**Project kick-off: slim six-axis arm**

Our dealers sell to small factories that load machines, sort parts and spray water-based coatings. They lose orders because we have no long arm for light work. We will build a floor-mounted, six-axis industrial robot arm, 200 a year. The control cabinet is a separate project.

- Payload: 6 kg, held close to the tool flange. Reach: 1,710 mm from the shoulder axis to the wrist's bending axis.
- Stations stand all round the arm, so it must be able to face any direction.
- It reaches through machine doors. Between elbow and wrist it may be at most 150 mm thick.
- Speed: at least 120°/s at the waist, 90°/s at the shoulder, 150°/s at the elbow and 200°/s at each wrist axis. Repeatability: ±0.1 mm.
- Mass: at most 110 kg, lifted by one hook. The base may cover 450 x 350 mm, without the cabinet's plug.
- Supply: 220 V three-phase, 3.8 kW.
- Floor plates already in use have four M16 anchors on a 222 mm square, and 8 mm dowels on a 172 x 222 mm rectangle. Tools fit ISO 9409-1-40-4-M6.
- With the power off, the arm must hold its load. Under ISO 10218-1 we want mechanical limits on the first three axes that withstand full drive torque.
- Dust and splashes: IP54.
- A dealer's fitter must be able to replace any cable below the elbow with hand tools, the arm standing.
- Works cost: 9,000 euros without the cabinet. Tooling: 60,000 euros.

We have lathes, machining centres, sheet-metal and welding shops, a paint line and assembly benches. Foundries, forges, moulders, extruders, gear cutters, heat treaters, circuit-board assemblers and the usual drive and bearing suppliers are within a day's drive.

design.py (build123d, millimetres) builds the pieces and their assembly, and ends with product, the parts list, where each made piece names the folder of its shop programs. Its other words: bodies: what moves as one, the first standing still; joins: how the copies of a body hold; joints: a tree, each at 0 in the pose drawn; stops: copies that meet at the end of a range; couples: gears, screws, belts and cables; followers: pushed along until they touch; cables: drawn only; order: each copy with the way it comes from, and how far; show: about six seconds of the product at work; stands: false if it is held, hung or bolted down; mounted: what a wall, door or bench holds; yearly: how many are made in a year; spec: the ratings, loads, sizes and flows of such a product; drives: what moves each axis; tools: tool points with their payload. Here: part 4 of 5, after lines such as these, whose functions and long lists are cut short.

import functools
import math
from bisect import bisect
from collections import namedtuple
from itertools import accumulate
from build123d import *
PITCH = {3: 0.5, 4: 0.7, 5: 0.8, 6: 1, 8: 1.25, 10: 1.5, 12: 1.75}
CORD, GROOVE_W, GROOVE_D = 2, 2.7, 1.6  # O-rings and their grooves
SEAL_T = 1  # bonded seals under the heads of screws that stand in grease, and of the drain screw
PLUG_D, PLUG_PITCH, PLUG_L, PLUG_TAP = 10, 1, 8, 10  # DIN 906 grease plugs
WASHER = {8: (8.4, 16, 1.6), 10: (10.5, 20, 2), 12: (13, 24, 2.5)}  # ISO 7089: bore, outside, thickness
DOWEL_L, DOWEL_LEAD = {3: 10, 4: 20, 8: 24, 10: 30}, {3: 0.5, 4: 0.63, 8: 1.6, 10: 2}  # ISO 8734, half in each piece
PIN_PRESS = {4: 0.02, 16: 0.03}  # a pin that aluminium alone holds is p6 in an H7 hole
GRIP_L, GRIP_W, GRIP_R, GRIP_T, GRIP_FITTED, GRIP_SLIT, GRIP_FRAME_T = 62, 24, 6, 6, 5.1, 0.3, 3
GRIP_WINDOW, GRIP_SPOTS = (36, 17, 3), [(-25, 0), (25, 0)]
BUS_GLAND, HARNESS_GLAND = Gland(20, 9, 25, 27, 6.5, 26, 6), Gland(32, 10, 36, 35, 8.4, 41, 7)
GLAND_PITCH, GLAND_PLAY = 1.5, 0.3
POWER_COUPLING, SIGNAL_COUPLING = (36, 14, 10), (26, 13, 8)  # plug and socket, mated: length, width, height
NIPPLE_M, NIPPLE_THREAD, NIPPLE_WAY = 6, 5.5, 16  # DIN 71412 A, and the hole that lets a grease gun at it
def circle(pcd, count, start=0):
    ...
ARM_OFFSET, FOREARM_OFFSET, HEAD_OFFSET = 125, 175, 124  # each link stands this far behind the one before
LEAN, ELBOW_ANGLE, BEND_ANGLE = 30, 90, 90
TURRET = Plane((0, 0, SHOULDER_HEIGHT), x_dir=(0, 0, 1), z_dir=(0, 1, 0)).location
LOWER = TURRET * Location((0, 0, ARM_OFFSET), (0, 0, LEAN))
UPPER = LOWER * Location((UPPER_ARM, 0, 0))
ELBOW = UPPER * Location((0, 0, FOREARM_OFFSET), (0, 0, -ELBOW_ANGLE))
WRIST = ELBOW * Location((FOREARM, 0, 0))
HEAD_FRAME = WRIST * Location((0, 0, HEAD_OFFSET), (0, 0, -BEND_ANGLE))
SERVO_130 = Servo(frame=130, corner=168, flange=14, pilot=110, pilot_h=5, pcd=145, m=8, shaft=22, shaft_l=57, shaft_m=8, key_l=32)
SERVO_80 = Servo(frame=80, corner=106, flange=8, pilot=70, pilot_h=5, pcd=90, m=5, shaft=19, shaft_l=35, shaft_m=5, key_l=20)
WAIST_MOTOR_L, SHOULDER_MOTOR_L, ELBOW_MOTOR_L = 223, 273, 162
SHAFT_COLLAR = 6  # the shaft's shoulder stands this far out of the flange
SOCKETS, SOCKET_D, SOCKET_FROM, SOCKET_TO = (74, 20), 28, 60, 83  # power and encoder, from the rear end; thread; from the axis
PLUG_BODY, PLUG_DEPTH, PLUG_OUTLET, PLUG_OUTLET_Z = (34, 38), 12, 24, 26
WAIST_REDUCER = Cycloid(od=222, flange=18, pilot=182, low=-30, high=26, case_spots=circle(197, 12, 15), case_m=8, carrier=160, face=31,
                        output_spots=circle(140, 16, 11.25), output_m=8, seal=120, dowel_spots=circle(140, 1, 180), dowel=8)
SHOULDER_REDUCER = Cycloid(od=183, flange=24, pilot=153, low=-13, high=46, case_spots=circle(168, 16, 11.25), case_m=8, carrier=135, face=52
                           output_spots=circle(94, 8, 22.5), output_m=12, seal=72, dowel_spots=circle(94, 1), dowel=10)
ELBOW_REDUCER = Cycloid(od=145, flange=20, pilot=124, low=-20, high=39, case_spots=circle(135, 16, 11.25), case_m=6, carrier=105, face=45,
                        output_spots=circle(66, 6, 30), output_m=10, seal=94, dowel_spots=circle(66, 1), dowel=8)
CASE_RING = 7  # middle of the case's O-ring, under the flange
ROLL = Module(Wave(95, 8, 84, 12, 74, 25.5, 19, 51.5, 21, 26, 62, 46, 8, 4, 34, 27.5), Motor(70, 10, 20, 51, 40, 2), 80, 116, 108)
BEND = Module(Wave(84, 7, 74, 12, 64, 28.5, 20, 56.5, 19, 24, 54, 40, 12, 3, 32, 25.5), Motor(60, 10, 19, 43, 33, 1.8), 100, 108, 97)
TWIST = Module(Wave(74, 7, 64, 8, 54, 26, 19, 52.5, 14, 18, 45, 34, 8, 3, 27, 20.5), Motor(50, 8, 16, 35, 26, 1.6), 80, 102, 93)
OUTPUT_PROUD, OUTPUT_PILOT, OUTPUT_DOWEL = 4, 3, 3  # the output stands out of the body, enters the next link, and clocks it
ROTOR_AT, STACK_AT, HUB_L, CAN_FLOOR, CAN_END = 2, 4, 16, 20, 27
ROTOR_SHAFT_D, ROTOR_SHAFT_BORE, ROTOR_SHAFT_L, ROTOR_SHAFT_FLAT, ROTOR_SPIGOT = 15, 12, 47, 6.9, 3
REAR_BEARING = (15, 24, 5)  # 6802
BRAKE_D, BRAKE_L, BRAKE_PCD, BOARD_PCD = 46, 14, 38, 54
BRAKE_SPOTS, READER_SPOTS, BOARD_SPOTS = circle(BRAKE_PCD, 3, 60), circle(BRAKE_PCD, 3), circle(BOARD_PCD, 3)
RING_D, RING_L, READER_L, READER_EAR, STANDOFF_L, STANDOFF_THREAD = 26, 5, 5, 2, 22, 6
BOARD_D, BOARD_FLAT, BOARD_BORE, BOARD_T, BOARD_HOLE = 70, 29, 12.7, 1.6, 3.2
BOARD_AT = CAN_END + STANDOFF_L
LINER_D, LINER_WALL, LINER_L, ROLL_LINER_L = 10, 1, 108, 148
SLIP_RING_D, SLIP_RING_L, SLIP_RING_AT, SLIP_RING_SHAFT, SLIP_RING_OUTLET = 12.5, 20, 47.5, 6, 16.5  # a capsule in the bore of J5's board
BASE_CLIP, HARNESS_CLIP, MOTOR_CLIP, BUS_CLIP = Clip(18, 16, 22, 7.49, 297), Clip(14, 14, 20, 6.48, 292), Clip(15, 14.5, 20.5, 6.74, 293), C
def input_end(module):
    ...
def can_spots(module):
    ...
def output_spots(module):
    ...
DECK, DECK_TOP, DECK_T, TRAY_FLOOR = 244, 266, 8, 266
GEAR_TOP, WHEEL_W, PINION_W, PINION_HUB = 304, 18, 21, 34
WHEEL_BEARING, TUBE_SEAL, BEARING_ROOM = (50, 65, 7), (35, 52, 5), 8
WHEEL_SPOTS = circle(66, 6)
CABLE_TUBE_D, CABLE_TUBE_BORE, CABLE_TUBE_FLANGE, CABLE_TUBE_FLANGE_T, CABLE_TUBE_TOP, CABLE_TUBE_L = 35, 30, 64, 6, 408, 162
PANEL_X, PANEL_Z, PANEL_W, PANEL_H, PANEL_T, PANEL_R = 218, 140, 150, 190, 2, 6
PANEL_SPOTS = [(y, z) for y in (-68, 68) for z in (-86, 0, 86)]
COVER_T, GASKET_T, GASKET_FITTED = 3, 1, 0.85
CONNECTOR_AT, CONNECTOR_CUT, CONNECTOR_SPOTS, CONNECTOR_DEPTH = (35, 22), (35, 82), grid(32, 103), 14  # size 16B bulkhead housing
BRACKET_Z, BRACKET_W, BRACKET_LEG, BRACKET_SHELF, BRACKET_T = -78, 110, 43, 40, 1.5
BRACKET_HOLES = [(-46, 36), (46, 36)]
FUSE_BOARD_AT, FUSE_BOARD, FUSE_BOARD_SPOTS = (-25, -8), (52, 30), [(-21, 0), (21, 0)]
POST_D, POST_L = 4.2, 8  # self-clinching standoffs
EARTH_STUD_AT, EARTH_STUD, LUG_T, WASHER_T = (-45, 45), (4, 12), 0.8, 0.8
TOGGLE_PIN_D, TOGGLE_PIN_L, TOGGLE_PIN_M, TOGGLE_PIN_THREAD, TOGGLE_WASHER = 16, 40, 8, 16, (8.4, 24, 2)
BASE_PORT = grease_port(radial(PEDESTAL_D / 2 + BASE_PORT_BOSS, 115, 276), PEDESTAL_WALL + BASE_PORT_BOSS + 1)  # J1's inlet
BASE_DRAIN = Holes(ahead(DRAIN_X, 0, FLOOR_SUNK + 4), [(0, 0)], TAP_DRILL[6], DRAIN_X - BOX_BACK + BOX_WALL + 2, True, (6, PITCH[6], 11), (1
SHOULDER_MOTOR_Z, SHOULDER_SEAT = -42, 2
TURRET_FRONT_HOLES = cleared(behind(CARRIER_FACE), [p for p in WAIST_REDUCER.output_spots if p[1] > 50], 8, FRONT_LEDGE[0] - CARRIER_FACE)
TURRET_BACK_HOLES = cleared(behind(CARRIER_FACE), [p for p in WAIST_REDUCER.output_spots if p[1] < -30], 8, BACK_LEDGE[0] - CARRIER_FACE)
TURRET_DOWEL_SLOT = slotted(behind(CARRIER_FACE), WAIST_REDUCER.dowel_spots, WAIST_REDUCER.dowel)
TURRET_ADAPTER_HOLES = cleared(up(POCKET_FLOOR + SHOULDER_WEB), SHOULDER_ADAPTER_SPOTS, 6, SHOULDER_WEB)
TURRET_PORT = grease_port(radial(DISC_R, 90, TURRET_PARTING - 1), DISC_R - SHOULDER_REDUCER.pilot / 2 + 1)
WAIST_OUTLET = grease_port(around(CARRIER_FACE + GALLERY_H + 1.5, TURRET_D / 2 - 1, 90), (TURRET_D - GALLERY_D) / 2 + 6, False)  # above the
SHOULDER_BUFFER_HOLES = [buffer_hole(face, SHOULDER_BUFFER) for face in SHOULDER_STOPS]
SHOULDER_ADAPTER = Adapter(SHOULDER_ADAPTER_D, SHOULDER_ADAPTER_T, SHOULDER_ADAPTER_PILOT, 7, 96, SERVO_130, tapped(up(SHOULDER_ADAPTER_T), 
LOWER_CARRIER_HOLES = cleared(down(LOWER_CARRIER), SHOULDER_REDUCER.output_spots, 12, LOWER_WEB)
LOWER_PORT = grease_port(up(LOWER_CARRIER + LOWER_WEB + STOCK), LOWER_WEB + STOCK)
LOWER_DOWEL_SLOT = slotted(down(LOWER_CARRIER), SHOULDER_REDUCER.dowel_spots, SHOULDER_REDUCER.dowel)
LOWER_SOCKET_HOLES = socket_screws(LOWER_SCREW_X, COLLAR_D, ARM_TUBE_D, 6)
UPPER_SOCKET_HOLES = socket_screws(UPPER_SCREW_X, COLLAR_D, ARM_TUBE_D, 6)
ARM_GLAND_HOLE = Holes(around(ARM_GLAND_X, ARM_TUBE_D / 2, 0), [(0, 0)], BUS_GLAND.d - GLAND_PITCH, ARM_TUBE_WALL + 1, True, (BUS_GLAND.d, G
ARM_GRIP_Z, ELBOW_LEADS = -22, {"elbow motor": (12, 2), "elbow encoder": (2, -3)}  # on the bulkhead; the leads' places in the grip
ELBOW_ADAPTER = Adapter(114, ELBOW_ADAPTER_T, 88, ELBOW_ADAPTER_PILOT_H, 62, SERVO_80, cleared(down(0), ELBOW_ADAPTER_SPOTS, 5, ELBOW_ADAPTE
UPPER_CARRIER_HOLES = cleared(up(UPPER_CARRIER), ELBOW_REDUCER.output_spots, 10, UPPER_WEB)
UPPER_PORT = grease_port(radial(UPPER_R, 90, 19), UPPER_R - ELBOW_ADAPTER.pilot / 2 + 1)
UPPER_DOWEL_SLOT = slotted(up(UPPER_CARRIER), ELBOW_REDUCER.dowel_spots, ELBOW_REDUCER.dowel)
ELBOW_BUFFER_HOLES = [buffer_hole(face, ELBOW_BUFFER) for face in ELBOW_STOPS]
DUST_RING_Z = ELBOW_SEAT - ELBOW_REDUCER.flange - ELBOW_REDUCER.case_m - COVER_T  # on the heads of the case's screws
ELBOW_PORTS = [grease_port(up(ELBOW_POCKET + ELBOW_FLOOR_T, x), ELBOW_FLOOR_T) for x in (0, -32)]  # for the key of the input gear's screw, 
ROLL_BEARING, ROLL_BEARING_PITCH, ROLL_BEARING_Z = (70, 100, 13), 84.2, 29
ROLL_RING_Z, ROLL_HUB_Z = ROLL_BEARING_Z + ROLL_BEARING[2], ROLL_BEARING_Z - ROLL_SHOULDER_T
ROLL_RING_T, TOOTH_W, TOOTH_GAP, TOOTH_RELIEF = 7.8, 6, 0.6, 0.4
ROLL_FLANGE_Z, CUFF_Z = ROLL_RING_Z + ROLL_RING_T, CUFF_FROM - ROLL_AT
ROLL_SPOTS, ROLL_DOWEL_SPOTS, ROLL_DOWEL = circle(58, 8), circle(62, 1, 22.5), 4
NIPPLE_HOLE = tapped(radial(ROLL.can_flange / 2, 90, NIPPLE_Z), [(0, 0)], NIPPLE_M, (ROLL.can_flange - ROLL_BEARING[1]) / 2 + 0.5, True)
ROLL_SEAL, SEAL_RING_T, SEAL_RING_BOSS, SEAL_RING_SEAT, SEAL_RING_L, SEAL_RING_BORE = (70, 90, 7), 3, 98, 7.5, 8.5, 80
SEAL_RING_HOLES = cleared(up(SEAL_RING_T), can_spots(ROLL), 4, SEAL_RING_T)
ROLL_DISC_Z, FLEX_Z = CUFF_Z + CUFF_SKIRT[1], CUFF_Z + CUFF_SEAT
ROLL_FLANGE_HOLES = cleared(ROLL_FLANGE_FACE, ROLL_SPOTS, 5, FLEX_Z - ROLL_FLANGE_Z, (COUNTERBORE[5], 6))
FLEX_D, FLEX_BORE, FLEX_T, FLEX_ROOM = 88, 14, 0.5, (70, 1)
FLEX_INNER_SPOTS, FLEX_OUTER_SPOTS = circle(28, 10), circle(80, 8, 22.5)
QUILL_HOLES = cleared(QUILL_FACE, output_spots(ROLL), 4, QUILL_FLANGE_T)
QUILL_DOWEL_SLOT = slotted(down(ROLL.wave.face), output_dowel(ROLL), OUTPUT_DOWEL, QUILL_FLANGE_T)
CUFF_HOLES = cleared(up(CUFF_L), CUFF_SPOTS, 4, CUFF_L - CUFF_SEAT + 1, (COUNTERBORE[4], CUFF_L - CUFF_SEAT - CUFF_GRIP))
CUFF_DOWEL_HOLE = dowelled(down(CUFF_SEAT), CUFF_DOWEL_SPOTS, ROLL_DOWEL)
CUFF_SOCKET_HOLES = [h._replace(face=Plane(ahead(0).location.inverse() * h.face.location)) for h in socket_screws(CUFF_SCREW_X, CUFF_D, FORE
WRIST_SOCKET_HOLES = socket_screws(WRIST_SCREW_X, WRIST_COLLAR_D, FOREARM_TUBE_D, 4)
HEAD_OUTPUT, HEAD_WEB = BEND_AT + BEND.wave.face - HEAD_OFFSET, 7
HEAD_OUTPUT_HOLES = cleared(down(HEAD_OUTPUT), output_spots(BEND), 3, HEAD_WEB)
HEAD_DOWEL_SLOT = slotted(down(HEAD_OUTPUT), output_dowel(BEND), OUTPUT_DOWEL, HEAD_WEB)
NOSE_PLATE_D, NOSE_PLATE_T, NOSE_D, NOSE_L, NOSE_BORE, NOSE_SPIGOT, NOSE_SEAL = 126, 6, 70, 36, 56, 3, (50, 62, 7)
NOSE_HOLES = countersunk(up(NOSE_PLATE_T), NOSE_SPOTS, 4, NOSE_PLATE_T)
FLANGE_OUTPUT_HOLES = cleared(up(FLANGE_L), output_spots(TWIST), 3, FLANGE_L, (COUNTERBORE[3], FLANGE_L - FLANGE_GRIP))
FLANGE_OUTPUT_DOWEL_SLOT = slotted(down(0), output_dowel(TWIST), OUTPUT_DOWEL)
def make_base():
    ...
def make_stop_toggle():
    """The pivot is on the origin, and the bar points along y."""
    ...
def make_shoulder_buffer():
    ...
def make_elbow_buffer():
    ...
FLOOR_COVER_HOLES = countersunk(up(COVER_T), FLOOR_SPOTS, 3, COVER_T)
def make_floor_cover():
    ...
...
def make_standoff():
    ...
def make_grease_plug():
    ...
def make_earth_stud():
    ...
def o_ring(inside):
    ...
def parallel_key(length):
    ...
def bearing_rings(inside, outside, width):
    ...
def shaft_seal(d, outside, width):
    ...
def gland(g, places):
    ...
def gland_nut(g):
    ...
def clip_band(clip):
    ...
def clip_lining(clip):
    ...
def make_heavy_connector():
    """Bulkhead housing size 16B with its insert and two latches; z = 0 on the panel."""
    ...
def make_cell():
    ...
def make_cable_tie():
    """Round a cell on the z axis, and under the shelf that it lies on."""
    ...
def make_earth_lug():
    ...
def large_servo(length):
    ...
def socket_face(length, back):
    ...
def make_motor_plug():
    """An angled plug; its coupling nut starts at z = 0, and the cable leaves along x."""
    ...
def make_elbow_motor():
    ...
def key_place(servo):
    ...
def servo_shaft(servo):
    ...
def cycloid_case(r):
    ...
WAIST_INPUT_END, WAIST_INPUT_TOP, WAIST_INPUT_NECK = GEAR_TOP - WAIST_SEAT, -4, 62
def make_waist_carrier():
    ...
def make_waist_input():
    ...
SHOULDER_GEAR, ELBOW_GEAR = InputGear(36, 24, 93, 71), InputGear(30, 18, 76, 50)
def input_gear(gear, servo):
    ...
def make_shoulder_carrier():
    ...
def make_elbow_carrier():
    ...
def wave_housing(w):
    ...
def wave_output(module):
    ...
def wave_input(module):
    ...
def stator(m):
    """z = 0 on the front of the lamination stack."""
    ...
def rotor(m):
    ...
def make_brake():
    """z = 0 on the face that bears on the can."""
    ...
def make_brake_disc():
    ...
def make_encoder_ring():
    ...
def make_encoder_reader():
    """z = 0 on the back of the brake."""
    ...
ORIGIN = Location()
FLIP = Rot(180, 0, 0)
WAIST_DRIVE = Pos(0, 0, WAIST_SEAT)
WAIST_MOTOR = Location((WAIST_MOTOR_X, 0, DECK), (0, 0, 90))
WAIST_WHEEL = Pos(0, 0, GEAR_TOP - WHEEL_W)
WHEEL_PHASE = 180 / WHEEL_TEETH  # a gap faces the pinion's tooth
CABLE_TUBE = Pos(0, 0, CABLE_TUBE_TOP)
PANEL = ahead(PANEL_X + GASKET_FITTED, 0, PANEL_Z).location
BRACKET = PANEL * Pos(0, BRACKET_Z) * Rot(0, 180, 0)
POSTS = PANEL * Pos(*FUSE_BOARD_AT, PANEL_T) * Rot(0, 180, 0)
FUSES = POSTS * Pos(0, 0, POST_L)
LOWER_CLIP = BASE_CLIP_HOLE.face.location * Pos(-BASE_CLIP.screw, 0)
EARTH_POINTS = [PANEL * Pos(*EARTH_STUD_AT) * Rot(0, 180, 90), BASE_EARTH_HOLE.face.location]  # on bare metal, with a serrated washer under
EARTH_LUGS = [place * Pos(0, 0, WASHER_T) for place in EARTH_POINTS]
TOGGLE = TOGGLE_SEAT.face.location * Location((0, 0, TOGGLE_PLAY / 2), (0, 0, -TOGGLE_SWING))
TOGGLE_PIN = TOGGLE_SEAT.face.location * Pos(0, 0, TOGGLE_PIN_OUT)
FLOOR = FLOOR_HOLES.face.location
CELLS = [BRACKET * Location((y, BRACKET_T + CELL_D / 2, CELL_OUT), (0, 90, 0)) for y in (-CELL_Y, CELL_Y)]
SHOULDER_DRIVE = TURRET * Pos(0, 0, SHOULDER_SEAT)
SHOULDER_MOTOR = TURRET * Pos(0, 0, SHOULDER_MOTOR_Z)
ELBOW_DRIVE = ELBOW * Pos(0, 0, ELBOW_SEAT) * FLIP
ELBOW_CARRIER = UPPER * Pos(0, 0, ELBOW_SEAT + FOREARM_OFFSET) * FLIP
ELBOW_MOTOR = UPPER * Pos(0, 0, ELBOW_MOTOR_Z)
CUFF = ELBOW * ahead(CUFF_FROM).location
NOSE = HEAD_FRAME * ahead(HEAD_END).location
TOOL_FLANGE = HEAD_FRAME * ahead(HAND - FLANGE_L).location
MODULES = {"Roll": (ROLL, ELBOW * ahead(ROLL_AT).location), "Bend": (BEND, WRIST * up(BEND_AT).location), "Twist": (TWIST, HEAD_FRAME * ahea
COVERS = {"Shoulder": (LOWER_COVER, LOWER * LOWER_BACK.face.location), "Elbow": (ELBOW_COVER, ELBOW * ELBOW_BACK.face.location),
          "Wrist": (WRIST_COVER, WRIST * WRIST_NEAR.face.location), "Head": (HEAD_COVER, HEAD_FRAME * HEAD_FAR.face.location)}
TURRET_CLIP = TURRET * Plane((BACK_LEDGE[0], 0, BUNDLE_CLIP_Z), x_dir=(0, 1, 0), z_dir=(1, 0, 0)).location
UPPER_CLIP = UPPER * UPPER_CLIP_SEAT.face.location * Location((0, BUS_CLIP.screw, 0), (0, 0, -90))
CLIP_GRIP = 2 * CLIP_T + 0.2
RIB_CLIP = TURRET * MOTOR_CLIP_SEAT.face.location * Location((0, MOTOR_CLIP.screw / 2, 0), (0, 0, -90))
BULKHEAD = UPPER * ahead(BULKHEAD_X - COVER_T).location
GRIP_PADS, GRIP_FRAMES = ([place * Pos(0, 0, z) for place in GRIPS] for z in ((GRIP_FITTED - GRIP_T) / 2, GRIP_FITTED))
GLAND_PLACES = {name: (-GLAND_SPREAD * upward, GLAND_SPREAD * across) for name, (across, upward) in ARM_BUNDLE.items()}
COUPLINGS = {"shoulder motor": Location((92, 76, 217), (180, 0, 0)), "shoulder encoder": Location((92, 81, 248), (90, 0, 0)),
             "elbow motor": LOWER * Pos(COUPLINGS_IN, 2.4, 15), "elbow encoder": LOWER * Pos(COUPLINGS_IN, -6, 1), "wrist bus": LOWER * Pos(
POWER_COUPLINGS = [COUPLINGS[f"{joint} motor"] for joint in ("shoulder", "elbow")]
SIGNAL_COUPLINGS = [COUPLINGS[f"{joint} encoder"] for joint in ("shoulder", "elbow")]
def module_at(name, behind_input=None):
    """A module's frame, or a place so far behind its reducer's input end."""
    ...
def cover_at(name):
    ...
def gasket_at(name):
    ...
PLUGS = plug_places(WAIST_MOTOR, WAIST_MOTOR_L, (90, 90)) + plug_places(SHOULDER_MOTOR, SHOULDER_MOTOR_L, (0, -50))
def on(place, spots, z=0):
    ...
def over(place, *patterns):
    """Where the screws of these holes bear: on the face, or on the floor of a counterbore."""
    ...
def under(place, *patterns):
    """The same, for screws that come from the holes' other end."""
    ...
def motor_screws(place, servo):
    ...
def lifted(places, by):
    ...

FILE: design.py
SEALED_TUBE_HOLES, SEALED_ADAPTER_HOLES = under(CABLE_TUBE, CABLE_TUBE_HOLES), over(TURRET, TURRET_ADAPTER_HOLES)
SEALED_DRAIN = over(ORIGIN, BASE_DRAIN)
# Hardened washers keep the carrier screws' pressure on the castings under 180 MPa.
FRONT_WASHERS, BACK_WASHERS = under(TURRET, TURRET_FRONT_HOLES), under(TURRET, TURRET_BACK_HOLES)
SHOULDER_WASHERS, ELBOW_WASHERS = under(LOWER, LOWER_CARRIER_HOLES), under(UPPER, UPPER_CARRIER_HOLES)
SHOULDER_BUFFERS, ELBOW_BUFFERS = over(TURRET, *SHOULDER_BUFFER_HOLES), over(UPPER, *ELBOW_BUFFER_HOLES)
SHOULDER_GLAND = cover_at("Shoulder") * Location((0, 0, COVER_T), (0, 0, -LEAN))
SEAL_RING, FLEX_PLATE = (module_at("Roll") * Pos(0, 0, z) for z in (ROLL_FLANGE_Z, FLEX_Z))
NIPPLE = module_at("Roll") * NIPPLE_HOLE.face.location
SLIP_RING = module_at("Bend", SLIP_RING_AT) * FLIP
ROLL_RINGS = module_at("Roll") * Pos(0, 0, ROLL_RING_Z)
OUTPUT_DOWELS = over(module_at("Roll"), QUILL_DOWEL_SLOT) + over(HEAD_FRAME, HEAD_DOWEL_SLOT) + over(TOOL_FLANGE, FLANGE_OUTPUT_DOWEL_SLOT)
FOREARM_DOWELS = [ROLL_RINGS * Pos(*ROLL_DOWEL_SPOTS[0], ROLL_RING_T / 2) * FLIP] + over(CUFF, CUFF_DOWEL_HOLE)

# Cap screws are class 12.9. The earth screw is set dry; every other screw without a lock nut is set in medium threadlocker, which the joins leave out
Screws = namedtuple("Screws", "body standard m length places")
CAP, SUNK, HEXAGON, SMALL = "ISO4762", "ISO10642", "ISO4017", "small head"
MODULE_BODIES = {"Roll": "elbow", "Bend": "forearm", "Twist": "head"}
COVER_BODIES = {"Shoulder": "upper arm", "Elbow": "elbow", "Wrist": "forearm", "Head": "head"}
SCREWS = {
    "Waist case screw": Screws("base", CAP, 8, 35, on(WAIST_DRIVE, WAIST_REDUCER.case_spots, WAIST_REDUCER.flange)),
    "Waist wheel screw": Screws("waist wheel", CAP, 6, 30, under(WAIST_WHEEL * Rot(0, 0, WHEEL_PHASE), WHEEL_HOLES)),
    "Pinion screw": Screws("waist rotor", CAP, 8, 20, [WAIST_MOTOR * Pos(0, 0, GEAR_TOP - DECK + 3)]),
    "Waist motor screw": Screws("base", CAP, 8, 25, motor_screws(WAIST_MOTOR, SERVO_130)),
    "Panel screw": Screws("base", CAP, 4, 12, on(PANEL, PANEL_SPOTS, PANEL_T)),
    "Connector screw": Screws("base", CAP, 4, 12, on(PANEL * Pos(*CONNECTOR_AT), CONNECTOR_SPOTS, PANEL_T + 4)),
    "Bracket screw": Screws("base", CAP, 4, 10, on(PANEL * Pos(0, BRACKET_Z), BRACKET_HOLES, PANEL_T)),
    "Fuse board screw": Screws("base", CAP, 3, 6, on(FUSES, FUSE_BOARD_SPOTS, BOARD_T)),
    "Base clip screw": Screws("base", CAP, 5, 12, [LOWER_CLIP * Pos(BASE_CLIP.screw, 0, CLIP_GRIP)]),
    "Earth screw": Screws("base", CAP, 4, 12, lifted(EARTH_LUGS[1:], LUG_T)),
    "Toggle screw": Screws("base", CAP, TOGGLE_PIN_M, 14, lifted([TOGGLE_PIN], TOGGLE_WASHER[2])),
    "Drain screw": Screws("base", CAP, 6, 10, lifted(SEALED_DRAIN, SEAL_T)),
    "Floor cover screw": Screws("base", SUNK, 3, 8, over(FLOOR * Pos(0, 0, GASKET_FITTED), FLOOR_COVER_HOLES)),
    "Cable tube screw": Screws("turret", CAP, 4, 12, lifted(SEALED_TUBE_HOLES, SEAL_T)),
    "Shoulder adapter screw": Screws("turret", CAP, 6, 16, lifted(SEALED_ADAPTER_HOLES, SEAL_T)),
    "Turret front screw": Screws("turret", CAP, 8, 45, lifted(FRONT_WASHERS, WASHER[8][2])),
    "Turret back screw": Screws("turret", CAP, 8, 30, lifted(BACK_WASHERS, WASHER[8][2])),
    "Turret clip screw": Screws("turret", HEXAGON, 5, 12, [TURRET_CLIP * Pos(HARNESS_CLIP.screw, 0, CLIP_GRIP)]),  # a spanner gets at it under the arm's hub
    "Motor clip screw": Screws("turret", CAP, 5, 12, [RIB_CLIP * Pos(MOTOR_CLIP.screw, 0, CLIP_GRIP)]),
    "Waist grip screw": Screws("turret", CAP, 4, 16, on(GRIP_FRAMES[0], GRIP_SPOTS, GRIP_FRAME_T)),
    "Shoulder case screw": Screws("turret", CAP, 8, 40, on(SHOULDER_DRIVE, SHOULDER_REDUCER.case_spots, SHOULDER_REDUCER.flange)),
    "Shoulder motor screw": Screws("turret", CAP, 8, 25, motor_screws(SHOULDER_MOTOR, SERVO_130)),
    "Shoulder gear screw": Screws("shoulder rotor", CAP, 8, 30, [SHOULDER_MOTOR * Pos(0, 0, SHOULDER_GEAR.seat)]),
    "Arm tube screw": Screws("upper arm", SUNK, 6, 20, over(LOWER, *LOWER_SOCKET_HOLES) + over(UPPER, *UPPER_SOCKET_HOLES)),
    "Shoulder carrier screw": Screws("upper arm", CAP, 12, 40, lifted(SHOULDER_WASHERS, WASHER[12][2])),
    "Arm clip screw": Screws("upper arm", CAP, 5, 12, [UPPER_CLIP * Pos(BUS_CLIP.screw, 0, CLIP_GRIP)]),
    "Arm grip screw": Screws("upper arm", CAP, 4, 16, on(GRIP_FRAMES[1], GRIP_SPOTS, GRIP_FRAME_T)),
    "Elbow case screw": Screws("elbow", CAP, 6, 30, on(ELBOW_DRIVE, ELBOW_REDUCER.case_spots, ELBOW_REDUCER.flange)),
    "Elbow carrier screw": Screws("upper arm", CAP, 10, 40, lifted(ELBOW_WASHERS, WASHER[10][2])),
    "Elbow adapter screw": Screws("upper arm", CAP, 5, 16, over(ELBOW_MOTOR, ELBOW_ADAPTER.fixing)),
    "Elbow motor screw": Screws("upper arm", CAP, 5, 16, motor_screws(ELBOW_MOTOR, SERVO_80)),
    "Elbow gear screw": Screws("elbow rotor", CAP, 5, 25, [ELBOW_MOTOR * Pos(0, 0, ELBOW_GEAR.seat)]),
    "Quill screw": Screws("forearm", CAP, 4, 10, over(module_at("Roll"), QUILL_HOLES)),
    "Roll flange screw": Screws("forearm", CAP, 5, 30, over(module_at("Roll"), ROLL_FLANGE_HOLES)),
    "Flex plate screw": Screws("forearm", CAP, 4, 10, on(FLEX_PLATE, FLEX_INNER_SPOTS + FLEX_OUTER_SPOTS, FLEX_T)),
    "Collar screw": Screws("forearm", CAP, 4, 40, over(CUFF, CUFF_HOLES)),
    "Forearm tube screw": Screws("forearm", SUNK, 4, 16, over(CUFF, *CUFF_SOCKET_HOLES) + over(WRIST, *WRIST_SOCKET_HOLES)),
    "Head screw": Screws("head", CAP, 3, 12, under(HEAD_FRAME, HEAD_OUTPUT_HOLES)),
    "Nose screw": Screws("head", SUNK, 4, 12, over(NOSE, NOSE_HOLES)),
    "Tool flange screw": Screws("flange", CAP, 3, 25, over(TOOL_FLANGE, FLANGE_OUTPUT_HOLES)),
}

for _name, (_module, _place) in MODULES.items():
    _body, _wave = MODULE_BODIES[_name], _module.wave
    SCREWS |= {
        f"{_name} reducer screw": Screws(_body, CAP, 3, 14, on(_place, circle(_wave.pcd, _wave.count), _wave.flange)),
        f"{_name} rotor screw": Screws(f"{_name.lower()} rotor", SMALL if _module is TWIST else CAP, 3, 20,  # J6's stand close to the journal; small heads leave 0.5
                                       over(module_at(_name, 0), rotor_shaft_holes(_module))),
        f"{_name} brake screw": Screws(_body, CAP, 3, 20, on(module_at(_name, CAN_END + BRAKE_L) * FLIP, BRAKE_SPOTS)),
        f"{_name} board screw": Screws(_body, CAP, 3, 6, on(module_at(_name, BOARD_AT) * FLIP, BOARD_SPOTS, BOARD_T)),
        f"{_name} reader screw": Screws(_body, CAP, 3, 6, on(module_at(_name, CAN_END + BRAKE_L) * FLIP, READER_SPOTS, READER_EAR)),
        f"{_name} can screw": Screws(_body, CAP, 4, 70, over(SEAL_RING, SEAL_RING_HOLES)) if _module is ROLL else Screws(_body, CAP, 4, 16, on(_place, can_spots(_module))),
    }
for _name, (_cover, _) in COVERS.items():
    SCREWS[f"{_name} cover screw"] = Screws(COVER_BODIES[_name], SUNK, _cover.m, 8, over(cover_at(_name), cover_holes(_cover)))

# O-rings: body, bore, place.
O_RINGS = {
    "Waist case O-ring": ("base", WAIST_REDUCER.pilot - 2 * CORD, WAIST_DRIVE * Pos(0, 0, -CASE_RING)),
    "Waist carrier O-ring": ("turret", WAIST_REDUCER.seal - CORD, WAIST_DRIVE * Pos(0, 0, WAIST_REDUCER.face - GROOVE_D / 2)),
    "Waist motor O-ring": ("base", SERVO_130.pilot + 1, WAIST_MOTOR * Pos(0, 0, GROOVE_D / 2)),
    "Cable tube O-ring": ("turret", CABLE_TUBE_FLANGE - 2 * CORD, CABLE_TUBE * Pos(0, 0, -CABLE_TUBE_FLANGE_T / 2)),
    "Shoulder case O-ring": ("turret", SHOULDER_REDUCER.pilot - 2 * CORD, SHOULDER_DRIVE * Pos(0, 0, -CASE_RING)),
    "Shoulder carrier O-ring": ("upper arm", SHOULDER_REDUCER.seal - CORD, SHOULDER_DRIVE * Pos(0, 0, SHOULDER_REDUCER.face - GROOVE_D / 2)),
    "Shoulder adapter O-ring": ("turret", SHOULDER_ADAPTER.pilot - 2 * CORD, SHOULDER_MOTOR * Pos(0, 0, SHOULDER_ADAPTER.t + SHOULDER_ADAPTER.pilot_h / 2)),
    "Shoulder motor O-ring": ("turret", SERVO_130.pilot + 1, SHOULDER_MOTOR * Pos(0, 0, GROOVE_D / 2)),
    "Elbow case O-ring": ("elbow", ELBOW_REDUCER.pilot - 2 * CORD, ELBOW_DRIVE * Pos(0, 0, -CASE_RING)),
    "Elbow carrier O-ring": ("upper arm", ELBOW_REDUCER.seal - CORD, ELBOW_CARRIER * Pos(0, 0, ELBOW_REDUCER.face - GROOVE_D / 2)),
    "Elbow adapter O-ring": ("upper arm", ELBOW_ADAPTER.pilot - 2 * CORD, ELBOW_MOTOR * Pos(0, 0, ELBOW_ADAPTER.t + ELBOW_ADAPTER.pilot_h / 2)),
    "Elbow motor O-ring": ("upper arm", SERVO_80.pilot + 1, ELBOW_MOTOR * Pos(0, 0, GROOVE_D / 2)),
}
GREASE_PORTS = [("base", ORIGIN, BASE_PORT), ("turret", TURRET, WAIST_OUTLET), ("turret", TURRET, TURRET_PORT), ("upper arm", LOWER, LOWER_PORT),
                ("upper arm", UPPER, UPPER_PORT), *[("elbow", ELBOW, port) for port in ELBOW_PORTS]]
GREASE_PLUGS = [place * port.face.location * Pos(0, 0, -0.5) for _, place, port in GREASE_PORTS]
LINERS = [(FLEX_PLATE * Pos(0, 0, -ROLL_LINER_L), ROLL_LINER_L), (HEAD_FRAME * Pos(0, 0, HEAD_OUTPUT + HEAD_WEB - LINER_L), LINER_L)]
NUTS = on(PANEL * Pos(*CONNECTOR_AT) * FLIP, CONNECTOR_SPOTS) + on(BRACKET, BRACKET_HOLES, BRACKET_T) + lifted(EARTH_LUGS[:1], LUG_T)


def fitted(name):
    screws = SCREWS[name]
    return [place * screw(screws.standard, screws.m, screws.length) for place in screws.places]


def pinned(place, d, press=0):
    """A dowel, half of it to each side of a joint's face."""
    return place * FLIP * Pos(0, 0, -DOWEL_L[d] / 2) * dowel(d, press)


def sealed(name):
    _, inside, place = O_RINGS[name]
    return place * o_ring(inside)


def in_modules(behind_input, part, turn_=ORIGIN):
    return [module_at(name, behind_input) * turn_ * part for name in MODULES]


if __name__ == "__main__":
    wheel_inner, wheel_outer = bearing_rings(*WHEEL_BEARING)
    rear_inner, rear_outer = bearing_rings(*REAR_BEARING)
    roller_inner, roller_outer = crossed_roller_rings()
    motor_plug, grease_plug, nut, standoff = make_motor_plug(), make_grease_plug(), make_lock_nut(), make_standoff()
    liner_bush, cell, tie, lug = make_liner_bush(), make_cell(), make_cable_tie(), make_earth_lug()
    shoulder_buffer, elbow_buffer, grip_frame, clinch_nut = make_shoulder_buffer(), make_elbow_buffer(), make_grip_frame(), make_clinch_nut()
    bus_gland, (slip_stator, slip_rotor) = gland(BUS_GLAND, {"wrist bus": (0, 0)}), slip_ring()
    assembly = Compound(children=[
        ORIGIN * make_base(),  # Base-1
        Pos(0, 0, DECK_TOP - BEARING_ROOM - TUBE_SEAL[2]) * shaft_seal(*TUBE_SEAL),  # Cable tube seal-1
        Pos(0, 0, DECK_TOP - WHEEL_BEARING[2]) * wheel_outer,  # Wheel bearing outer ring-1
        Pos(0, 0, DECK_TOP - WHEEL_BEARING[2]) * wheel_inner,  # Wheel bearing inner ring-1
        WAIST_DRIVE * cycloid_case(WAIST_REDUCER),  # Waist reducer case-1
        WAIST_DRIVE * make_waist_carrier(),  # Waist reducer carrier-1
        WAIST_DRIVE * Rot(0, 0, WHEEL_PHASE) * make_waist_input(),  # Waist reducer input-1
        WAIST_WHEEL * Rot(0, 0, WHEEL_PHASE) * make_waist_wheel(),  # Waist wheel-1
        WAIST_MOTOR * large_servo(WAIST_MOTOR_L),  # Waist motor-1
        WAIST_MOTOR * servo_shaft(SERVO_130),  # Waist motor shaft-1
        WAIST_MOTOR * Pos(0, 0, SHAFT_COLLAR) * make_waist_pinion(),  # Waist pinion-1
        WAIST_MOTOR * Pos(0, 0, GEAR_TOP - DECK) * sleeve(9, 28, 3),  # Pinion washer-1
        *[motor * key_place(SERVO_130) * parallel_key(SERVO_130.key_l) for motor in (WAIST_MOTOR, SHOULDER_MOTOR)],  # Long key
        *[place * motor_plug for place in PLUGS],  # Motor plug
        PANEL * Pos(0, 0, -(GASKET_T + GASKET_FITTED) / 2) * make_panel_gasket(),  # Panel gasket-1
        PANEL * make_connector_panel(),  # Connector panel-1
        PANEL * Pos(*CONNECTOR_AT, PANEL_T) * make_heavy_connector(),  # Heavy-duty connector-1
        BRACKET * make_battery_bracket(),  # Battery bracket-1
        *[place * cell for place in CELLS],  # Encoder cell
        *[place * tie for place in CELLS],  # Cable tie
        *[place * sleeve(3, POST_D, POST_L) for place in on(POSTS, FUSE_BOARD_SPOTS)],  # Board post
        FUSES * make_fuse_board(),  # Fuse board-1
        EARTH_POINTS[0] * Pos(0, 0, -PANEL_T) * make_earth_stud(),  # Earth stud-1
        *[place * lug for place in EARTH_LUGS],  # Earth lug
        *[place * sleeve(4.3, 8, WASHER_T) for place in EARTH_POINTS],  # Earth washer
        *[place * nut for place in NUTS],  # Lock nut
        LOWER_CLIP * clip_band(BASE_CLIP),  # Base clip-1
        LOWER_CLIP * clip_lining(BASE_CLIP),  # Base clip lining-1
        FLOOR * Pos(0, 0, (GASKET_FITTED - GASKET_T) / 2) * make_floor_gasket(),  # Floor gasket-1
        FLOOR * Pos(0, 0, GASKET_FITTED) * make_floor_cover(),  # Floor cover-1
        TOGGLE_PIN * make_toggle_pin(),  # Toggle pin-1
        TOGGLE * make_stop_toggle(),  # Stop toggle-1
        TOGGLE_PIN * sleeve(*TOGGLE_WASHER),  # Toggle washer-1
        *[place * shoulder_buffer for place in SHOULDER_BUFFERS],  # Shoulder buffer
        *[place * elbow_buffer for place in ELBOW_BUFFERS],  # Elbow buffer
        TURRET * make_turret(),  # Turret-1
        pinned(*over(TURRET, TURRET_DOWEL_SLOT), WAIST_REDUCER.dowel),  # Carrier dowel-1
        *[place * sleeve(*WASHER[8]) for place in FRONT_WASHERS + BACK_WASHERS],  # Turret washer
        CABLE_TUBE * make_cable_tube(),  # Cable tube-1
        CABLE_TUBE * Pos(0, 0, -CABLE_TUBE_L) * FLIP * make_tube_bush(),  # Tube bush-1
        GRIP_PADS[0] * make_waist_grip(),  # Waist grip-1
        *[place * grip_frame for place in GRIP_FRAMES],  # Grip frame
        *[place * coupling(*POWER_COUPLING) for place in POWER_COUPLINGS],  # Power coupling
        *[place * coupling(*SIGNAL_COUPLING) for place in SIGNAL_COUPLINGS],  # Signal coupling
        COUPLINGS["wrist bus"] * make_bus_coupling(),  # Bus coupling-1
        *[place * sleeve(4.5, 7, SEAL_T) for place in SEALED_TUBE_HOLES],  # Small bonded seal
        *[place * sleeve(6.7, 10, SEAL_T) for place in SEALED_ADAPTER_HOLES + SEALED_DRAIN],  # Large bonded seal
        TURRET_CLIP * clip_band(HARNESS_CLIP),  # Harness clip-1
        TURRET_CLIP * clip_lining(HARNESS_CLIP),  # Harness clip lining-1
        RIB_CLIP * clip_band(MOTOR_CLIP),  # Motor clip-1
        RIB_CLIP * clip_lining(MOTOR_CLIP),  # Motor clip lining-1
        SHOULDER_MOTOR * make_shoulder_adapter(),  # Shoulder adapter-1
        SHOULDER_MOTOR * large_servo(SHOULDER_MOTOR_L),  # Shoulder motor-1
        SHOULDER_MOTOR * servo_shaft(SERVO_130),  # Shoulder motor shaft-1
        SHOULDER_MOTOR * input_gear(SHOULDER_GEAR, SERVO_130),  # Shoulder input gear-1
        SHOULDER_DRIVE * cycloid_case(SHOULDER_REDUCER),  # Shoulder reducer case-1
        LOWER * Pos(0, 0, SHOULDER_SEAT - ARM_OFFSET) * make_shoulder_carrier(),  # Shoulder reducer carrier-1
        LOWER * make_lower_hub(),  # Lower hub-1
        LOWER * make_upper_arm_tube(),  # Upper arm tube-1
        UPPER * make_upper_hub(),  # Upper hub-1
        pinned(*over(LOWER, LOWER_DOWEL_SLOT), SHOULDER_REDUCER.dowel),  # Shoulder dowel-1
        *[place * sleeve(*WASHER[12]) for place in SHOULDER_WASHERS],  # Shoulder washer
        pinned(*over(UPPER, UPPER_DOWEL_SLOT), ELBOW_REDUCER.dowel),  # Carrier dowel-2
        *[place * sleeve(*WASHER[10]) for place in ELBOW_WASHERS],  # Elbow washer
        BULKHEAD * make_arm_bulkhead(),  # Arm bulkhead-1
        *[place * clinch_nut for place in on(BULKHEAD * Pos(0, ARM_GRIP_Z) * FLIP, GRIP_SPOTS)],  # Clinch nut
        GRIP_PADS[1] * make_arm_grip(),  # Arm grip-1
        SHOULDER_GLAND * gland(HARNESS_GLAND, GLAND_PLACES),  # Harness gland-1
        cover_at("Shoulder") * FLIP * gland_nut(HARNESS_GLAND),  # Harness gland nut-1
        LOWER * ARM_GLAND_HOLE.face.location * bus_gland,  # Cable gland-1
        UPPER_CLIP * clip_band(BUS_CLIP),  # Bus clip-1
        UPPER_CLIP * clip_lining(BUS_CLIP),  # Bus clip lining-1
        ELBOW_MOTOR * make_elbow_adapter(),  # Elbow adapter-1
        ELBOW_MOTOR * make_elbow_motor(),  # Elbow motor-1
        ELBOW_MOTOR * servo_shaft(SERVO_80),  # Elbow motor shaft-1
        ELBOW_MOTOR * key_place(SERVO_80) * parallel_key(SERVO_80.key_l),  # Short key-1
        ELBOW_MOTOR * input_gear(ELBOW_GEAR, SERVO_80),  # Elbow input gear-1
        ELBOW_CARRIER * make_elbow_carrier(),  # Elbow reducer carrier-1
        ELBOW_DRIVE * cycloid_case(ELBOW_REDUCER),  # Elbow reducer case-1
        ELBOW * make_elbow_housing(),  # Elbow housing-1
        ELBOW * Pos(0, 0, DUST_RING_Z) * make_dust_ring(),  # Dust ring-1
        cover_at("Elbow") * Pos(0, 0, COVER_T) * bus_gland,  # Cable gland-2
        cover_at("Elbow") * FLIP * gland_nut(BUS_GLAND),  # Gland nut-1
        module_at("Roll") * make_bearing_housing(),  # Bearing housing-1
        module_at("Roll") * Pos(0, 0, ROLL_BEARING_Z) * roller_outer,  # Forearm bearing outer ring-1
        module_at("Roll") * Pos(0, 0, ROLL_BEARING_Z) * roller_inner,  # Forearm bearing inner ring-1
        ROLL_RINGS * make_outer_clamp_ring(),  # Outer clamp ring-1
        ROLL_RINGS * make_inner_clamp_ring(),  # Inner clamp ring-1
        module_at("Roll") * make_roll_hub(),  # Roll hub-1
        module_at("Roll") * make_roll_flange(),  # Roll flange-1
        module_at("Roll") * make_roll_quill(),  # Roll quill-1
        FLEX_PLATE * make_flex_plate(),  # Flex plate-1
        SEAL_RING * make_seal_ring(),  # Seal ring-1
        SEAL_RING * Pos(0, 0, SEAL_RING_SEAT) * FLIP * shaft_seal(*ROLL_SEAL),  # Forearm seal-1
        NIPPLE * make_grease_nipple(),  # Grease nipple-1
        *[pinned(place, ROLL_DOWEL, PIN_PRESS[ROLL_DOWEL]) for place in FOREARM_DOWELS],  # Forearm dowel
        *[pinned(place, OUTPUT_DOWEL) for place in OUTPUT_DOWELS],  # Output dowel
        CUFF * make_forearm_collar(),  # Forearm collar-1
        ELBOW * make_forearm_tube(),  # Forearm tube-1
        WRIST * make_wrist_housing(),  # Wrist housing-1
        HEAD_FRAME * make_wrist_head(),  # Wrist head-1
        NOSE * make_nose(),  # Nose-1
        NOSE * Pos(0, 0, NOSE_L - 1) * FLIP * shaft_seal(*NOSE_SEAL),  # Nose seal-1
        TOOL_FLANGE * make_tool_flange(),  # Tool flange-1
        LINERS[0][0] * make_roll_liner(),  # Roll liner-1
        LINERS[1][0] * make_cable_liner(),  # Cable liner-1
        *[place * end * liner_bush for place, length in LINERS for end in (FLIP, Pos(0, 0, length))],  # Liner bush
        SLIP_RING * slip_stator,  # Slip ring stator-1
        SLIP_RING * slip_rotor,  # Slip ring rotor-1
        *[place * grease_plug for place in GREASE_PLUGS],  # Grease plug
        module_at("Roll") * wave_housing(ROLL.wave),  # Roll reducer housing-1
        module_at("Roll") * wave_output(ROLL),  # Roll reducer output-1
        module_at("Roll") * wave_input(ROLL),  # Roll reducer input-1
        module_at("Roll") * make_roll_can(),  # Roll can-1
        module_at("Roll", 0) * make_roll_shaft(),  # Roll shaft-1
        module_at("Roll", STACK_AT) * stator(ROLL.motor),  # Roll stator-1
        module_at("Roll", ROTOR_AT) * rotor(ROLL.motor),  # Roll rotor-1
        module_at("Bend") * wave_housing(BEND.wave),  # Bend reducer housing-1
        module_at("Bend") * Rot(0, 0, -BEND_ANGLE) * wave_output(BEND),  # Bend reducer output-1
        module_at("Bend") * wave_input(BEND),  # Bend reducer input-1
        module_at("Bend") * make_bend_can(),  # Bend can-1
        module_at("Bend", 0) * make_bend_shaft(),  # Bend shaft-1
        module_at("Bend", STACK_AT) * stator(BEND.motor),  # Bend stator-1
        module_at("Bend", ROTOR_AT) * rotor(BEND.motor),  # Bend rotor-1
        module_at("Twist") * wave_housing(TWIST.wave),  # Twist reducer housing-1
        module_at("Twist") * wave_output(TWIST),  # Twist reducer output-1
        module_at("Twist") * wave_input(TWIST),  # Twist reducer input-1
        module_at("Twist") * make_twist_can(),  # Twist can-1
        module_at("Twist", 0) * make_twist_shaft(),  # Twist shaft-1
        module_at("Twist", STACK_AT) * stator(TWIST.motor),  # Twist stator-1
        module_at("Twist", ROTOR_AT) * rotor(TWIST.motor),  # Twist rotor-1
        *in_modules(CAN_FLOOR + REAR_BEARING[2], rear_outer),  # Rear bearing outer ring
        *in_modules(CAN_FLOOR + REAR_BEARING[2], rear_inner),  # Rear bearing inner ring
        *in_modules(CAN_END, make_brake()),  # Brake
        *in_modules(CAN_END, make_brake_disc()),  # Brake disc
        *in_modules(ROTOR_SHAFT_L - RING_L, make_encoder_ring()),  # Encoder ring
        *in_modules(CAN_END + BRAKE_L, make_encoder_reader()),  # Encoder reader
        *[place * standoff for name in MODULES for place in on(module_at(name, CAN_END) * FLIP, BOARD_SPOTS)],  # Standoff
        *in_modules(BOARD_AT, make_driver_board(), FLIP),  # Driver board
        gasket_at("Shoulder") * make_shoulder_gasket(),  # Shoulder gasket-1
        cover_at("Shoulder") * make_shoulder_cover(),  # Shoulder cover-1
        gasket_at("Elbow") * make_elbow_gasket(),  # Elbow gasket-1
        cover_at("Elbow") * make_elbow_cover(),  # Elbow cover-1
        gasket_at("Wrist") * make_wrist_gasket(),  # Wrist gasket-1
        cover_at("Wrist") * make_wrist_cover(),  # Wrist cover-1
        gasket_at("Head") * make_head_gasket(),  # Head gasket-1
        cover_at("Head") * make_head_cover(),  # Head cover-1
        sealed("Waist case O-ring"),  # Waist case O-ring-1
        sealed("Waist carrier O-ring"),  # Waist carrier O-ring-1
        sealed("Waist motor O-ring"),  # Waist motor O-ring-1
        sealed("Cable tube O-ring"),  # Cable tube O-ring-1
        sealed("Shoulder case O-ring"),  # Shoulder case O-ring-1
        sealed("Shoulder carrier O-ring"),  # Shoulder carrier O-ring-1
        sealed("Shoulder adapter O-ring"),  # Shoulder adapter O-ring-1
        sealed("Shoulder motor O-ring"),  # Shoulder motor O-ring-1
        sealed("Elbow case O-ring"),  # Elbow case O-ring-1
        sealed("Elbow carrier O-ring"),  # Elbow carrier O-ring-1
        sealed("Elbow adapter O-ring"),  # Elbow adapter O-ring-1
        sealed("Elbow motor O-ring"),  # Elbow motor O-ring-1
        *fitted("Waist case screw"),  # Waist case screw
        *fitted("Waist wheel screw"),  # Waist wheel screw
        *fitted("Pinion screw"),  # Pinion screw
        *fitted("Waist motor screw"),  # Waist motor screw
        *fitted("Panel screw"),  # Panel screw
        *fitted("Connector screw"),  # Connector screw
        *fitted("Bracket screw"),  # Bracket screw
        *fitted("Fuse board screw"),  # Fuse board screw
        *fitted("Base clip screw"),  # Base clip screw
        *fitted("Earth screw"),  # Earth screw
        *fitted("Toggle screw"),  # Toggle screw
        *fitted("Drain screw"),  # Drain screw
        *fitted("Floor cover screw"),  # Floor cover screw
        *fitted("Cable tube screw"),  # Cable tube screw
        *fitted("Shoulder adapter screw"),  # Shoulder adapter screw
        *fitted("Turret front screw"),  # Turret front screw
        *fitted("Turret back screw"),  # Turret back screw
        *fitted("Turret clip screw"),  # Turret clip screw
        *fitted("Motor clip screw"),  # Motor clip screw
        *fitted("Waist grip screw"),  # Waist grip screw
        *fitted("Shoulder case screw"),  # Shoulder case screw
        *fitted("Shoulder motor screw"),  # Shoulder motor screw
        *fitted("Shoulder gear screw"),  # Shoulder gear screw
        *fitted("Arm tube screw"),  # Arm tube screw
        *fitted("Shoulder carrier screw"),  # Shoulder carrier screw
        *fitted("Arm clip screw"),  # Arm clip screw
        *fitted("Arm grip screw"),  # Arm grip screw
        *fitted("Elbow case screw"),  # Elbow case screw
        *fitted("Elbow carrier screw"),  # Elbow carrier screw
        *fitted("Elbow adapter screw"),  # Elbow adapter screw
        *fitted("Elbow motor screw"),  # Elbow motor screw
        *fitted("Elbow gear screw"),  # Elbow gear screw
        *fitted("Roll flange screw"),  # Roll flange screw
        *fitted("Quill screw"),  # Quill screw
        *fitted("Flex plate screw"),  # Flex plate screw
        *fitted("Collar screw"),  # Collar screw
        *fitted("Forearm tube screw"),  # Forearm tube screw
        *fitted("Head screw"),  # Head screw
        *fitted("Nose screw"),  # Nose screw
        *fitted("Tool flange screw"),  # Tool flange screw
        *fitted("Roll reducer screw"),  # Roll reducer screw
        *fitted("Roll rotor screw"),  # Roll rotor screw
        *fitted("Roll brake screw"),  # Roll brake screw
        *fitted("Roll reader screw"),  # Roll reader screw
        *fitted("Roll board screw"),  # Roll board screw
        *fitted("Roll can screw"),  # Roll can screw
        *fitted("Bend reducer screw"),  # Bend reducer screw
        *fitted("Bend rotor screw"),  # Bend rotor screw
        *fitted("Bend brake screw"),  # Bend brake screw
        *fitted("Bend reader screw"),  # Bend reader screw
        *fitted("Bend board screw"),  # Bend board screw
        *fitted("Bend can screw"),  # Bend can screw
        *fitted("Twist reducer screw"),  # Twist reducer screw
        *fitted("Twist rotor screw"),  # Twist rotor screw
        *fitted("Twist brake screw"),  # Twist brake screw
        *fitted("Twist reader screw"),  # Twist reader screw
        *fitted("Twist board screw"),  # Twist board screw
        *fitted("Twist can screw"),  # Twist can screw
        *fitted("Shoulder cover screw"),  # Shoulder cover screw
        *fitted("Elbow cover screw"),  # Elbow cover screw
        *fitted("Wrist cover screw"),  # Wrist cover screw
        *fitted("Head cover screw"),  # Head cover screw
    ])

# ---------------------------------------------------------------- product


def xyz(vector):
    return [round(v, 4) + 0.0 for v in vector]


def point(place, *local):
    return xyz((place * Pos(*local)).position)


def way(place, *local):
    return xyz(((place * Pos(*(local or (0, 0, 1)))).position - place.position).normalized())


def copies(name, count=None):
    return [f"{name}-{k + 1}" for k in range(count or len(SCREWS[name].places))]


def threads(spots, m, z0, z1, male=False):
    return [{"male": male, "d": m, "pitch": PITCH[m], "from": [*spot, z0], "to": [*spot, z1]} for spot in spots]


def made(name, material, finish, **more):
    return {name: {"folder": name.lower().replace(" ", "_"), "material": material, "finish": finish, **more}}


def bought(name, grams, material="alloy steel", finish="bright steel", **more):
    return {"bought": name, "material": material, "finish": finish, "grams": grams, **more}


def gland_thread(g, male=True):
    return [{"male": male, "d": g.d, "pitch": GLAND_PITCH, "from": [0, 0, 0], "to": [0, 0, -g.thread if male else g.nut_t]}]


def servo_pieces(joint, name, servo, grams, shaft_grams, length=None):
    sockets = [{"male": True, "d": SOCKET_D, "pitch": 1, "from": point(socket_face(length, back).location, 0, 0, SOCKET_TO - PLUG_DEPTH),
                "to": point(socket_face(length, back).location, 0, 0, SOCKET_TO)} for back in SOCKETS if length]
    return {f"{joint} motor": bought(name, grams, "aluminium", "black paint", threads=sockets),
            f"{joint} motor shaft": bought(name, shaft_grams, threads=threads([(0, 0)], servo.shaft_m, servo.shaft_l, servo.shaft_l - 2.5 * servo.shaft_m))}


def cycloid_pieces(joint, name, r, case_grams, carrier_grams):
    return {f"{joint} reducer case": bought(name, case_grams, finish="blackened steel"),
            f"{joint} reducer carrier": bought(name, carrier_grams, threads=threads(r.output_spots, r.output_m, r.face, r.face - 2 * r.output_m))}

def module_pieces(joint, wave_name, wave_grams, motor_name, motor_grams):
    module = MODULES[joint][0]
    w, end = module.wave, input_end(module)
    return {f"{joint} reducer housing": bought(wave_name, wave_grams[0], finish="grey steel"),
            f"{joint} reducer output": bought(wave_name, wave_grams[1], "bearing steel", threads=threads(output_spots(module), w.output_m, w.face, w.face - 2 * w.output_m)),
            f"{joint} reducer input": bought(wave_name, wave_grams[2], threads=threads(circle(w.input_pcd, 6), 3, end, end + 5)),
            f"{joint} stator": bought(motor_name, motor_grams[0], "laminated silicon steel, copper", "copper"),
            f"{joint} rotor": bought(motor_name, motor_grams[1], "steel ring with neodymium magnets", "nickel"),
            **made(f"{joint} can", ALLOY, "aluminium"), **made(f"{joint} shaft", "alloy steel 42CrMo4", "blackened steel")}


CASTING = "aluminium A356"  # heat treated to T6 before machining
ALLOY, GEAR_STEEL, WHITE = "aluminium 6061-T6", "case-hardening steel 16MnCr5", "#f2f2f0 paint"
WAIST_UNIT = "hollow cycloidal reducer with centre gear, 222 mm, 36.57 to 1, 265 N m, 980 N m of tilt, bore 43"
SHOULDER_UNIT = "compact two-stage cycloidal reducer with input gear, size 60N, 183 mm, 121 to 1, 600 N m, 1500 N m to start and stop"
ELBOW_UNIT = "two-stage cycloidal reducer with input gear, 145 mm, 105 to 1, 167 N m"
BASE_CLIP_UNIT, HARNESS_CLIP_UNIT, MOTOR_CLIP_UNIT, BUS_CLIP_UNIT = (f"P-clip {clip.d} mm, band 12 wide, rubber-lined steel, M5" for clip in (BASE_CLIP, HARNESS_CLIP, MOTOR_CLIP, BUS_CLIP))
PAINTED_HEADS = ("Toggle screw", "Turret front screw", "Elbow adapter screw", "Collar screw")
BRAKE_UNIT = "thin spring-applied brake 0.5 N m, 24 V 5 W, bore 15, 46 x 14"
ENCODER_UNIT = "inductive absolute kit encoder, 18 bit, 16 bit turn count on a 3.6 V cell, 3.3 V SPI, bore 15, 46 x 5"
ROLLER_UNIT = "crossed roller bearing 70 x 100 x 13, split outer ring with grease groove and holes, sealed on both sides, 27.7 kN"
SLIP_RING_UNIT = "capsule slip ring 12.5 x 20, 12 gold rings of 2 A, 240 V, for CAN, with leads"
PIN_STEEL = ("hardened steel, 60 HRC", "ground steel")

pieces = {
    **{k: v for name in ("Base", "Turret", "Lower hub", "Upper hub", "Elbow housing", "Wrist housing", "Wrist head") for k, v in made(name, CASTING, WHITE).items()},
    **{k: v for name in ("Upper arm tube", "Forearm tube", "Forearm collar", "Nose", "Shoulder adapter", "Elbow adapter") for k, v in made(name, ALLOY, WHITE).items()},
    **{k: v for name in (*COVERS, "Floor") for k, v in (made(f"{name} cover", "aluminium 5052-H32", WHITE) | made(f"{name} gasket", "rubber NBR", "black rubber")).items()},
    **made("Dust ring", "aluminium 5052-H32", WHITE), **made("Connector panel", "steel DC01", WHITE), **made("Panel gasket", "rubber NBR", "black rubber"), **made("Battery bracket", "steel DC01", "zinc steel"),
    **made("Waist pinion", GEAR_STEEL, "grey steel"), **made("Waist wheel", GEAR_STEEL, "grey steel"), **made("Cable tube", "steel C45", "blackened steel"),
    **made("Roll hub", ALLOY, "aluminium"), **made("Roll flange", ALLOY, "anodised aluminium"), **made("Bearing housing", ALLOY, "aluminium"), **made("Fuse board", "FR4", "green"),
    **made("Roll quill", ALLOY, "aluminium"), **made("Seal ring", ALLOY, "aluminium"), **made("Flex plate", "stainless spring steel 301", "stainless steel"),
    **made("Shoulder buffer", "aluminium 1050-H14", "aluminium"), **made("Elbow buffer", "aluminium 1050-H14", "aluminium"),
    **made("Outer clamp ring", "wear steel 450 HB", "blackened steel"), **made("Inner clamp ring", "wear steel 450 HB", "blackened steel"), **made("Stop toggle", "structural steel S500MC", WHITE),
    **made("Tube bush", "acetal (POM)", "black plastic"), **made("Liner bush", "acetal (POM)", "black plastic"),
    **made("Waist grip", "rubber NBR", "black rubber"), **made("Arm grip", "rubber NBR", "black rubber"),
    **made("Grip frame", "structural steel S355", "black paint"), **made("Arm bulkhead", "aluminium 5052-H32", "black paint"), **made("Roll liner", "stainless steel 304", "stainless steel"),
    **made("Tool flange", "steel C45", "blackened steel"), **made("Cable liner", "stainless steel 304", "stainless steel"), **made("Driver board", "FR4", "green"),
    **servo_pieces("Waist", "AC servo motor 130 mm, 220 V 1 kW, 4 N m, 2500 rpm, 24 V brake of 12 N m, oil seal, absolute encoder", SERVO_130, 6700, 290, WAIST_MOTOR_L),
    **servo_pieces("Shoulder", "AC servo motor 130 mm, 220 V 1.5 kW, 6 N m, 2500 rpm, 24 V brake of 12 N m, oil seal, absolute encoder", SERVO_130, 8800, 290, SHOULDER_MOTOR_L),
    **servo_pieces("Elbow", "AC servo motor 80 mm, 220 V 750 W, 2.4 N m, 3000 rpm, 24 V brake of 4 N m, oil seal, absolute encoder", SERVO_80, 3030, 170),
    **cycloid_pieces("Waist", WAIST_UNIT, WAIST_REDUCER, 3500, 4400), **cycloid_pieces("Shoulder", SHOULDER_UNIT, SHOULDER_REDUCER, 3600, 5400),
    **cycloid_pieces("Elbow", ELBOW_UNIT, ELBOW_REDUCER, 1600, 2900),
    "Waist reducer input": bought(WAIST_UNIT, 800, threads=threads(WHEEL_SPOTS, 6, WAIST_INPUT_END, WAIST_INPUT_END + 14)),
    "Shoulder input gear": bought(SHOULDER_UNIT, 340), "Elbow input gear": bought(ELBOW_UNIT, 230),
    **module_pieces("Roll", "hollow strain wave reducer with a raised output pilot, size 20, 80 to 1, 34 N m, bore 21", (938, 276, 120), "frameless torque motor 70 x 10, bore 40, 48 V, 0.75 N m", (195, 72)),
    **module_pieces("Bend", "hollow strain wave reducer with a raised output pilot, size 17, 100 to 1, 24 N m, bore 19", (680, 200, 120), "frameless torque motor 60 x 10, bore 33, 48 V, 0.5 N m", (140, 54)),
    **module_pieces("Twist", "hollow strain wave reducer with a raised output pilot, size 14, 80 to 1, 7.8 N m, bore 14", (483, 142, 74), "frameless torque motor 50 x 8, bore 26, 48 V, 0.25 N m", (85, 33)),
    "Brake": bought(BRAKE_UNIT, 105, finish="zinc steel", threads=threads(READER_SPOTS, 3, -BRAKE_L, 6 - BRAKE_L)),
    "Brake disc": bought(BRAKE_UNIT, 16, finish="grey steel"),
    "Encoder ring": bought(ENCODER_UNIT, 8, finish="blackened steel"), "Encoder reader": bought(ENCODER_UNIT, 12, "aluminium", "black paint"),
    "Forearm bearing inner ring": bought(ROLLER_UNIT, 150, "bearing steel", "ground steel"), "Forearm bearing outer ring": bought(ROLLER_UNIT, 200, "bearing steel", "ground steel"),
    **{name: bought(f"hardened dowel pin {d} m6 x {DOWEL_L[d]}, steel, ISO 8734", grams, *PIN_STEEL)
       for name, d, grams in (("Carrier dowel", WAIST_REDUCER.dowel, 9.47), ("Shoulder dowel", SHOULDER_REDUCER.dowel, 18.5), ("Output dowel", OUTPUT_DOWEL, 0.55))},
    "Forearm dowel": bought(f"hardened press-fit dowel pin {ROLL_DOWEL} p6 x {DOWEL_L[ROLL_DOWEL]}, steel", 2, *PIN_STEEL),
    "Toggle pin": bought(f"hardened press-fit dowel pin {TOGGLE_PIN_D} p6 x {TOGGLE_PIN_L} with an inner thread, steel", 57, *PIN_STEEL, threads=threads([(0, 0)], TOGGLE_PIN_M, 0, -TOGGLE_PIN_THREAD)),
    **{name: bought(f"hardened washer ISO 7089, {WASHER[m][0]} x {WASHER[m][1]} x {WASHER[m][2]}, 300 HV", grams, "steel C45", finish)
       for name, m, grams, finish in (("Turret washer", 8, 1.8, WHITE), ("Elbow washer", 10, 3.6, "zinc steel"), ("Shoulder washer", 12, 6.3, "zinc steel"))},
    "Toggle washer": bought("large washer ISO7093 M8, 24 x 2", 6.2, "mild steel S235", "zinc steel"),
    "Rear bearing inner ring": {"bought": "BEARING 6802"}, "Rear bearing outer ring": {"bought": "BEARING 6802"},
    "Wheel bearing inner ring": bought("thin section bearing 50 x 65 x 7, radial, 6.1 kN", 21, "bearing steel", "ground steel"),
    "Wheel bearing outer ring": bought("thin section bearing 50 x 65 x 7, radial, 6.1 kN", 31, "bearing steel", "ground steel"),
    "Cable tube seal": bought("rotary shaft seal 35 x 52 x 5, type A, nbr", 13, "rubber", "black rubber"),
    "Nose seal": bought("rotary shaft seal 50 x 62 x 7, type A, nbr", 14, "rubber", "black rubber"),
    "Forearm seal": bought("rotary shaft seal 70 x 90 x 7, type AS with dust lip, nbr", 32, "rubber", "black rubber"),
    "Grease nipple": bought("grease nipple M6, DIN 71412 A, straight", 3.1, "steel", "zinc steel", threads=threads([(0, 0)], NIPPLE_M, 0, -NIPPLE_THREAD, True)),
    "Slip ring stator": bought(SLIP_RING_UNIT, 5, "PA6", "black plastic"), "Slip ring rotor": bought(SLIP_RING_UNIT, 3, "PA6", "black plastic"),
    "Power coupling": bought("keyed in-line plug and socket, 4.2 mm pitch, 6 poles, 600 V 9 A, latched", 7, "PA6", "white plastic"),
    "Signal coupling": bought("keyed in-line plug and socket, 3 mm pitch, 8 poles, 250 V 5 A, latched", 4, "PA6", "black plastic"),
    "Bus coupling": bought("keyed in-line plugs and sockets, two dovetailed modules of 8 poles, 3 mm pitch, 250 V 5 A, latched", 8, "PA6", "black plastic"),
    "Long key": bought("parallel key DIN6885 A 6 x 6 x 32, steel C45", 9, "steel C45"), "Short key": bought("parallel key DIN6885 A 6 x 6 x 20, steel C45", 5, "steel C45"),
    "Pinion washer": bought("extra large washer ISO7094 M8, 28 x 3", 13, "mild steel S235", "zinc steel"),
    "Motor plug": bought("angled servo motor plug M28 x 1, keyed, 500 V 25 A", 70, "zinc", "black paint",
                         threads=[{"male": False, "d": SOCKET_D, "pitch": 1, "from": [0, 0, 0], "to": [0, 0, PLUG_DEPTH]}]),
    "Heavy-duty connector": bought("heavy-duty connector size 16B, bulkhead housing with two latches, 40 poles and earth, 500 V 16 A", 290, "aluminium", "grey paint"),
    "Encoder cell": bought("lithium cell ER26500, 3.6 V, with leads and keyed plug", 53, "steel", "blue plastic"),
    "Cable tie": bought("cable tie 4 x 150", 1, "PA6", "white plastic", flexible=True),
    "Earth lug": bought("ring terminal M4, 2.5 mm2, bare", 1, "copper", "tin"),
    "Earth washer": bought("serrated lock washer DIN6798 A M4", 0.2, "spring steel", "zinc steel"), "Earth stud": {"bought": "STUD M{}x{}".format(*EARTH_STUD)},
    "Lock nut": {"bought": "ISO10511 M4"}, "Clinch nut": {"bought": "CLINCH M4"}, "Board post": {"bought": f"STANDOFF M3x{POST_L}"},
    "Small bonded seal": bought("bonded seal M4, 4.5 x 7 x 1, steel with a nitrile lip", 0.2, "steel", "zinc steel"),
    "Large bonded seal": bought("bonded seal M6, 6.7 x 10 x 1, steel with a nitrile lip", 0.3, "steel", "zinc steel"),
    "Standoff": bought("male-female hexagon standoff M3 x 22 + 6, aluminium", 1.6, "aluminium", "aluminium",
                       threads=threads([(0, 0)], 3, 0, -STANDOFF_THREAD, True) + threads([(0, 0)], 3, STANDOFF_L, STANDOFF_L - STANDOFF_THREAD)),
    "Grease plug": bought("screw plug DIN906 M10x1, hexagon socket 5", 4, "mild steel S235", "zinc steel", threads=[{"male": True, "d": PLUG_D, "pitch": PLUG_PITCH, "from": [0, 0, 0], "to": [0, 0, -PLUG_L]}]),
    "Base clip": bought(BASE_CLIP_UNIT, 7, "steel", "zinc steel"), "Base clip lining": bought(BASE_CLIP_UNIT, 1.9, "rubber", "black rubber", flexible=True),
    "Harness clip": bought(HARNESS_CLIP_UNIT, 6, "steel", "zinc steel"), "Harness clip lining": bought(HARNESS_CLIP_UNIT, 1.5, "rubber", "black rubber", flexible=True),
    "Bus clip": bought(BUS_CLIP_UNIT, 4, "steel", "zinc steel"), "Bus clip lining": bought(BUS_CLIP_UNIT, 0.7, "rubber", "black rubber", flexible=True),
    "Motor clip": bought(MOTOR_CLIP_UNIT, 6, "steel", "zinc steel"), "Motor clip lining": bought(MOTOR_CLIP_UNIT, 1.6, "rubber", "black rubber", flexible=True),
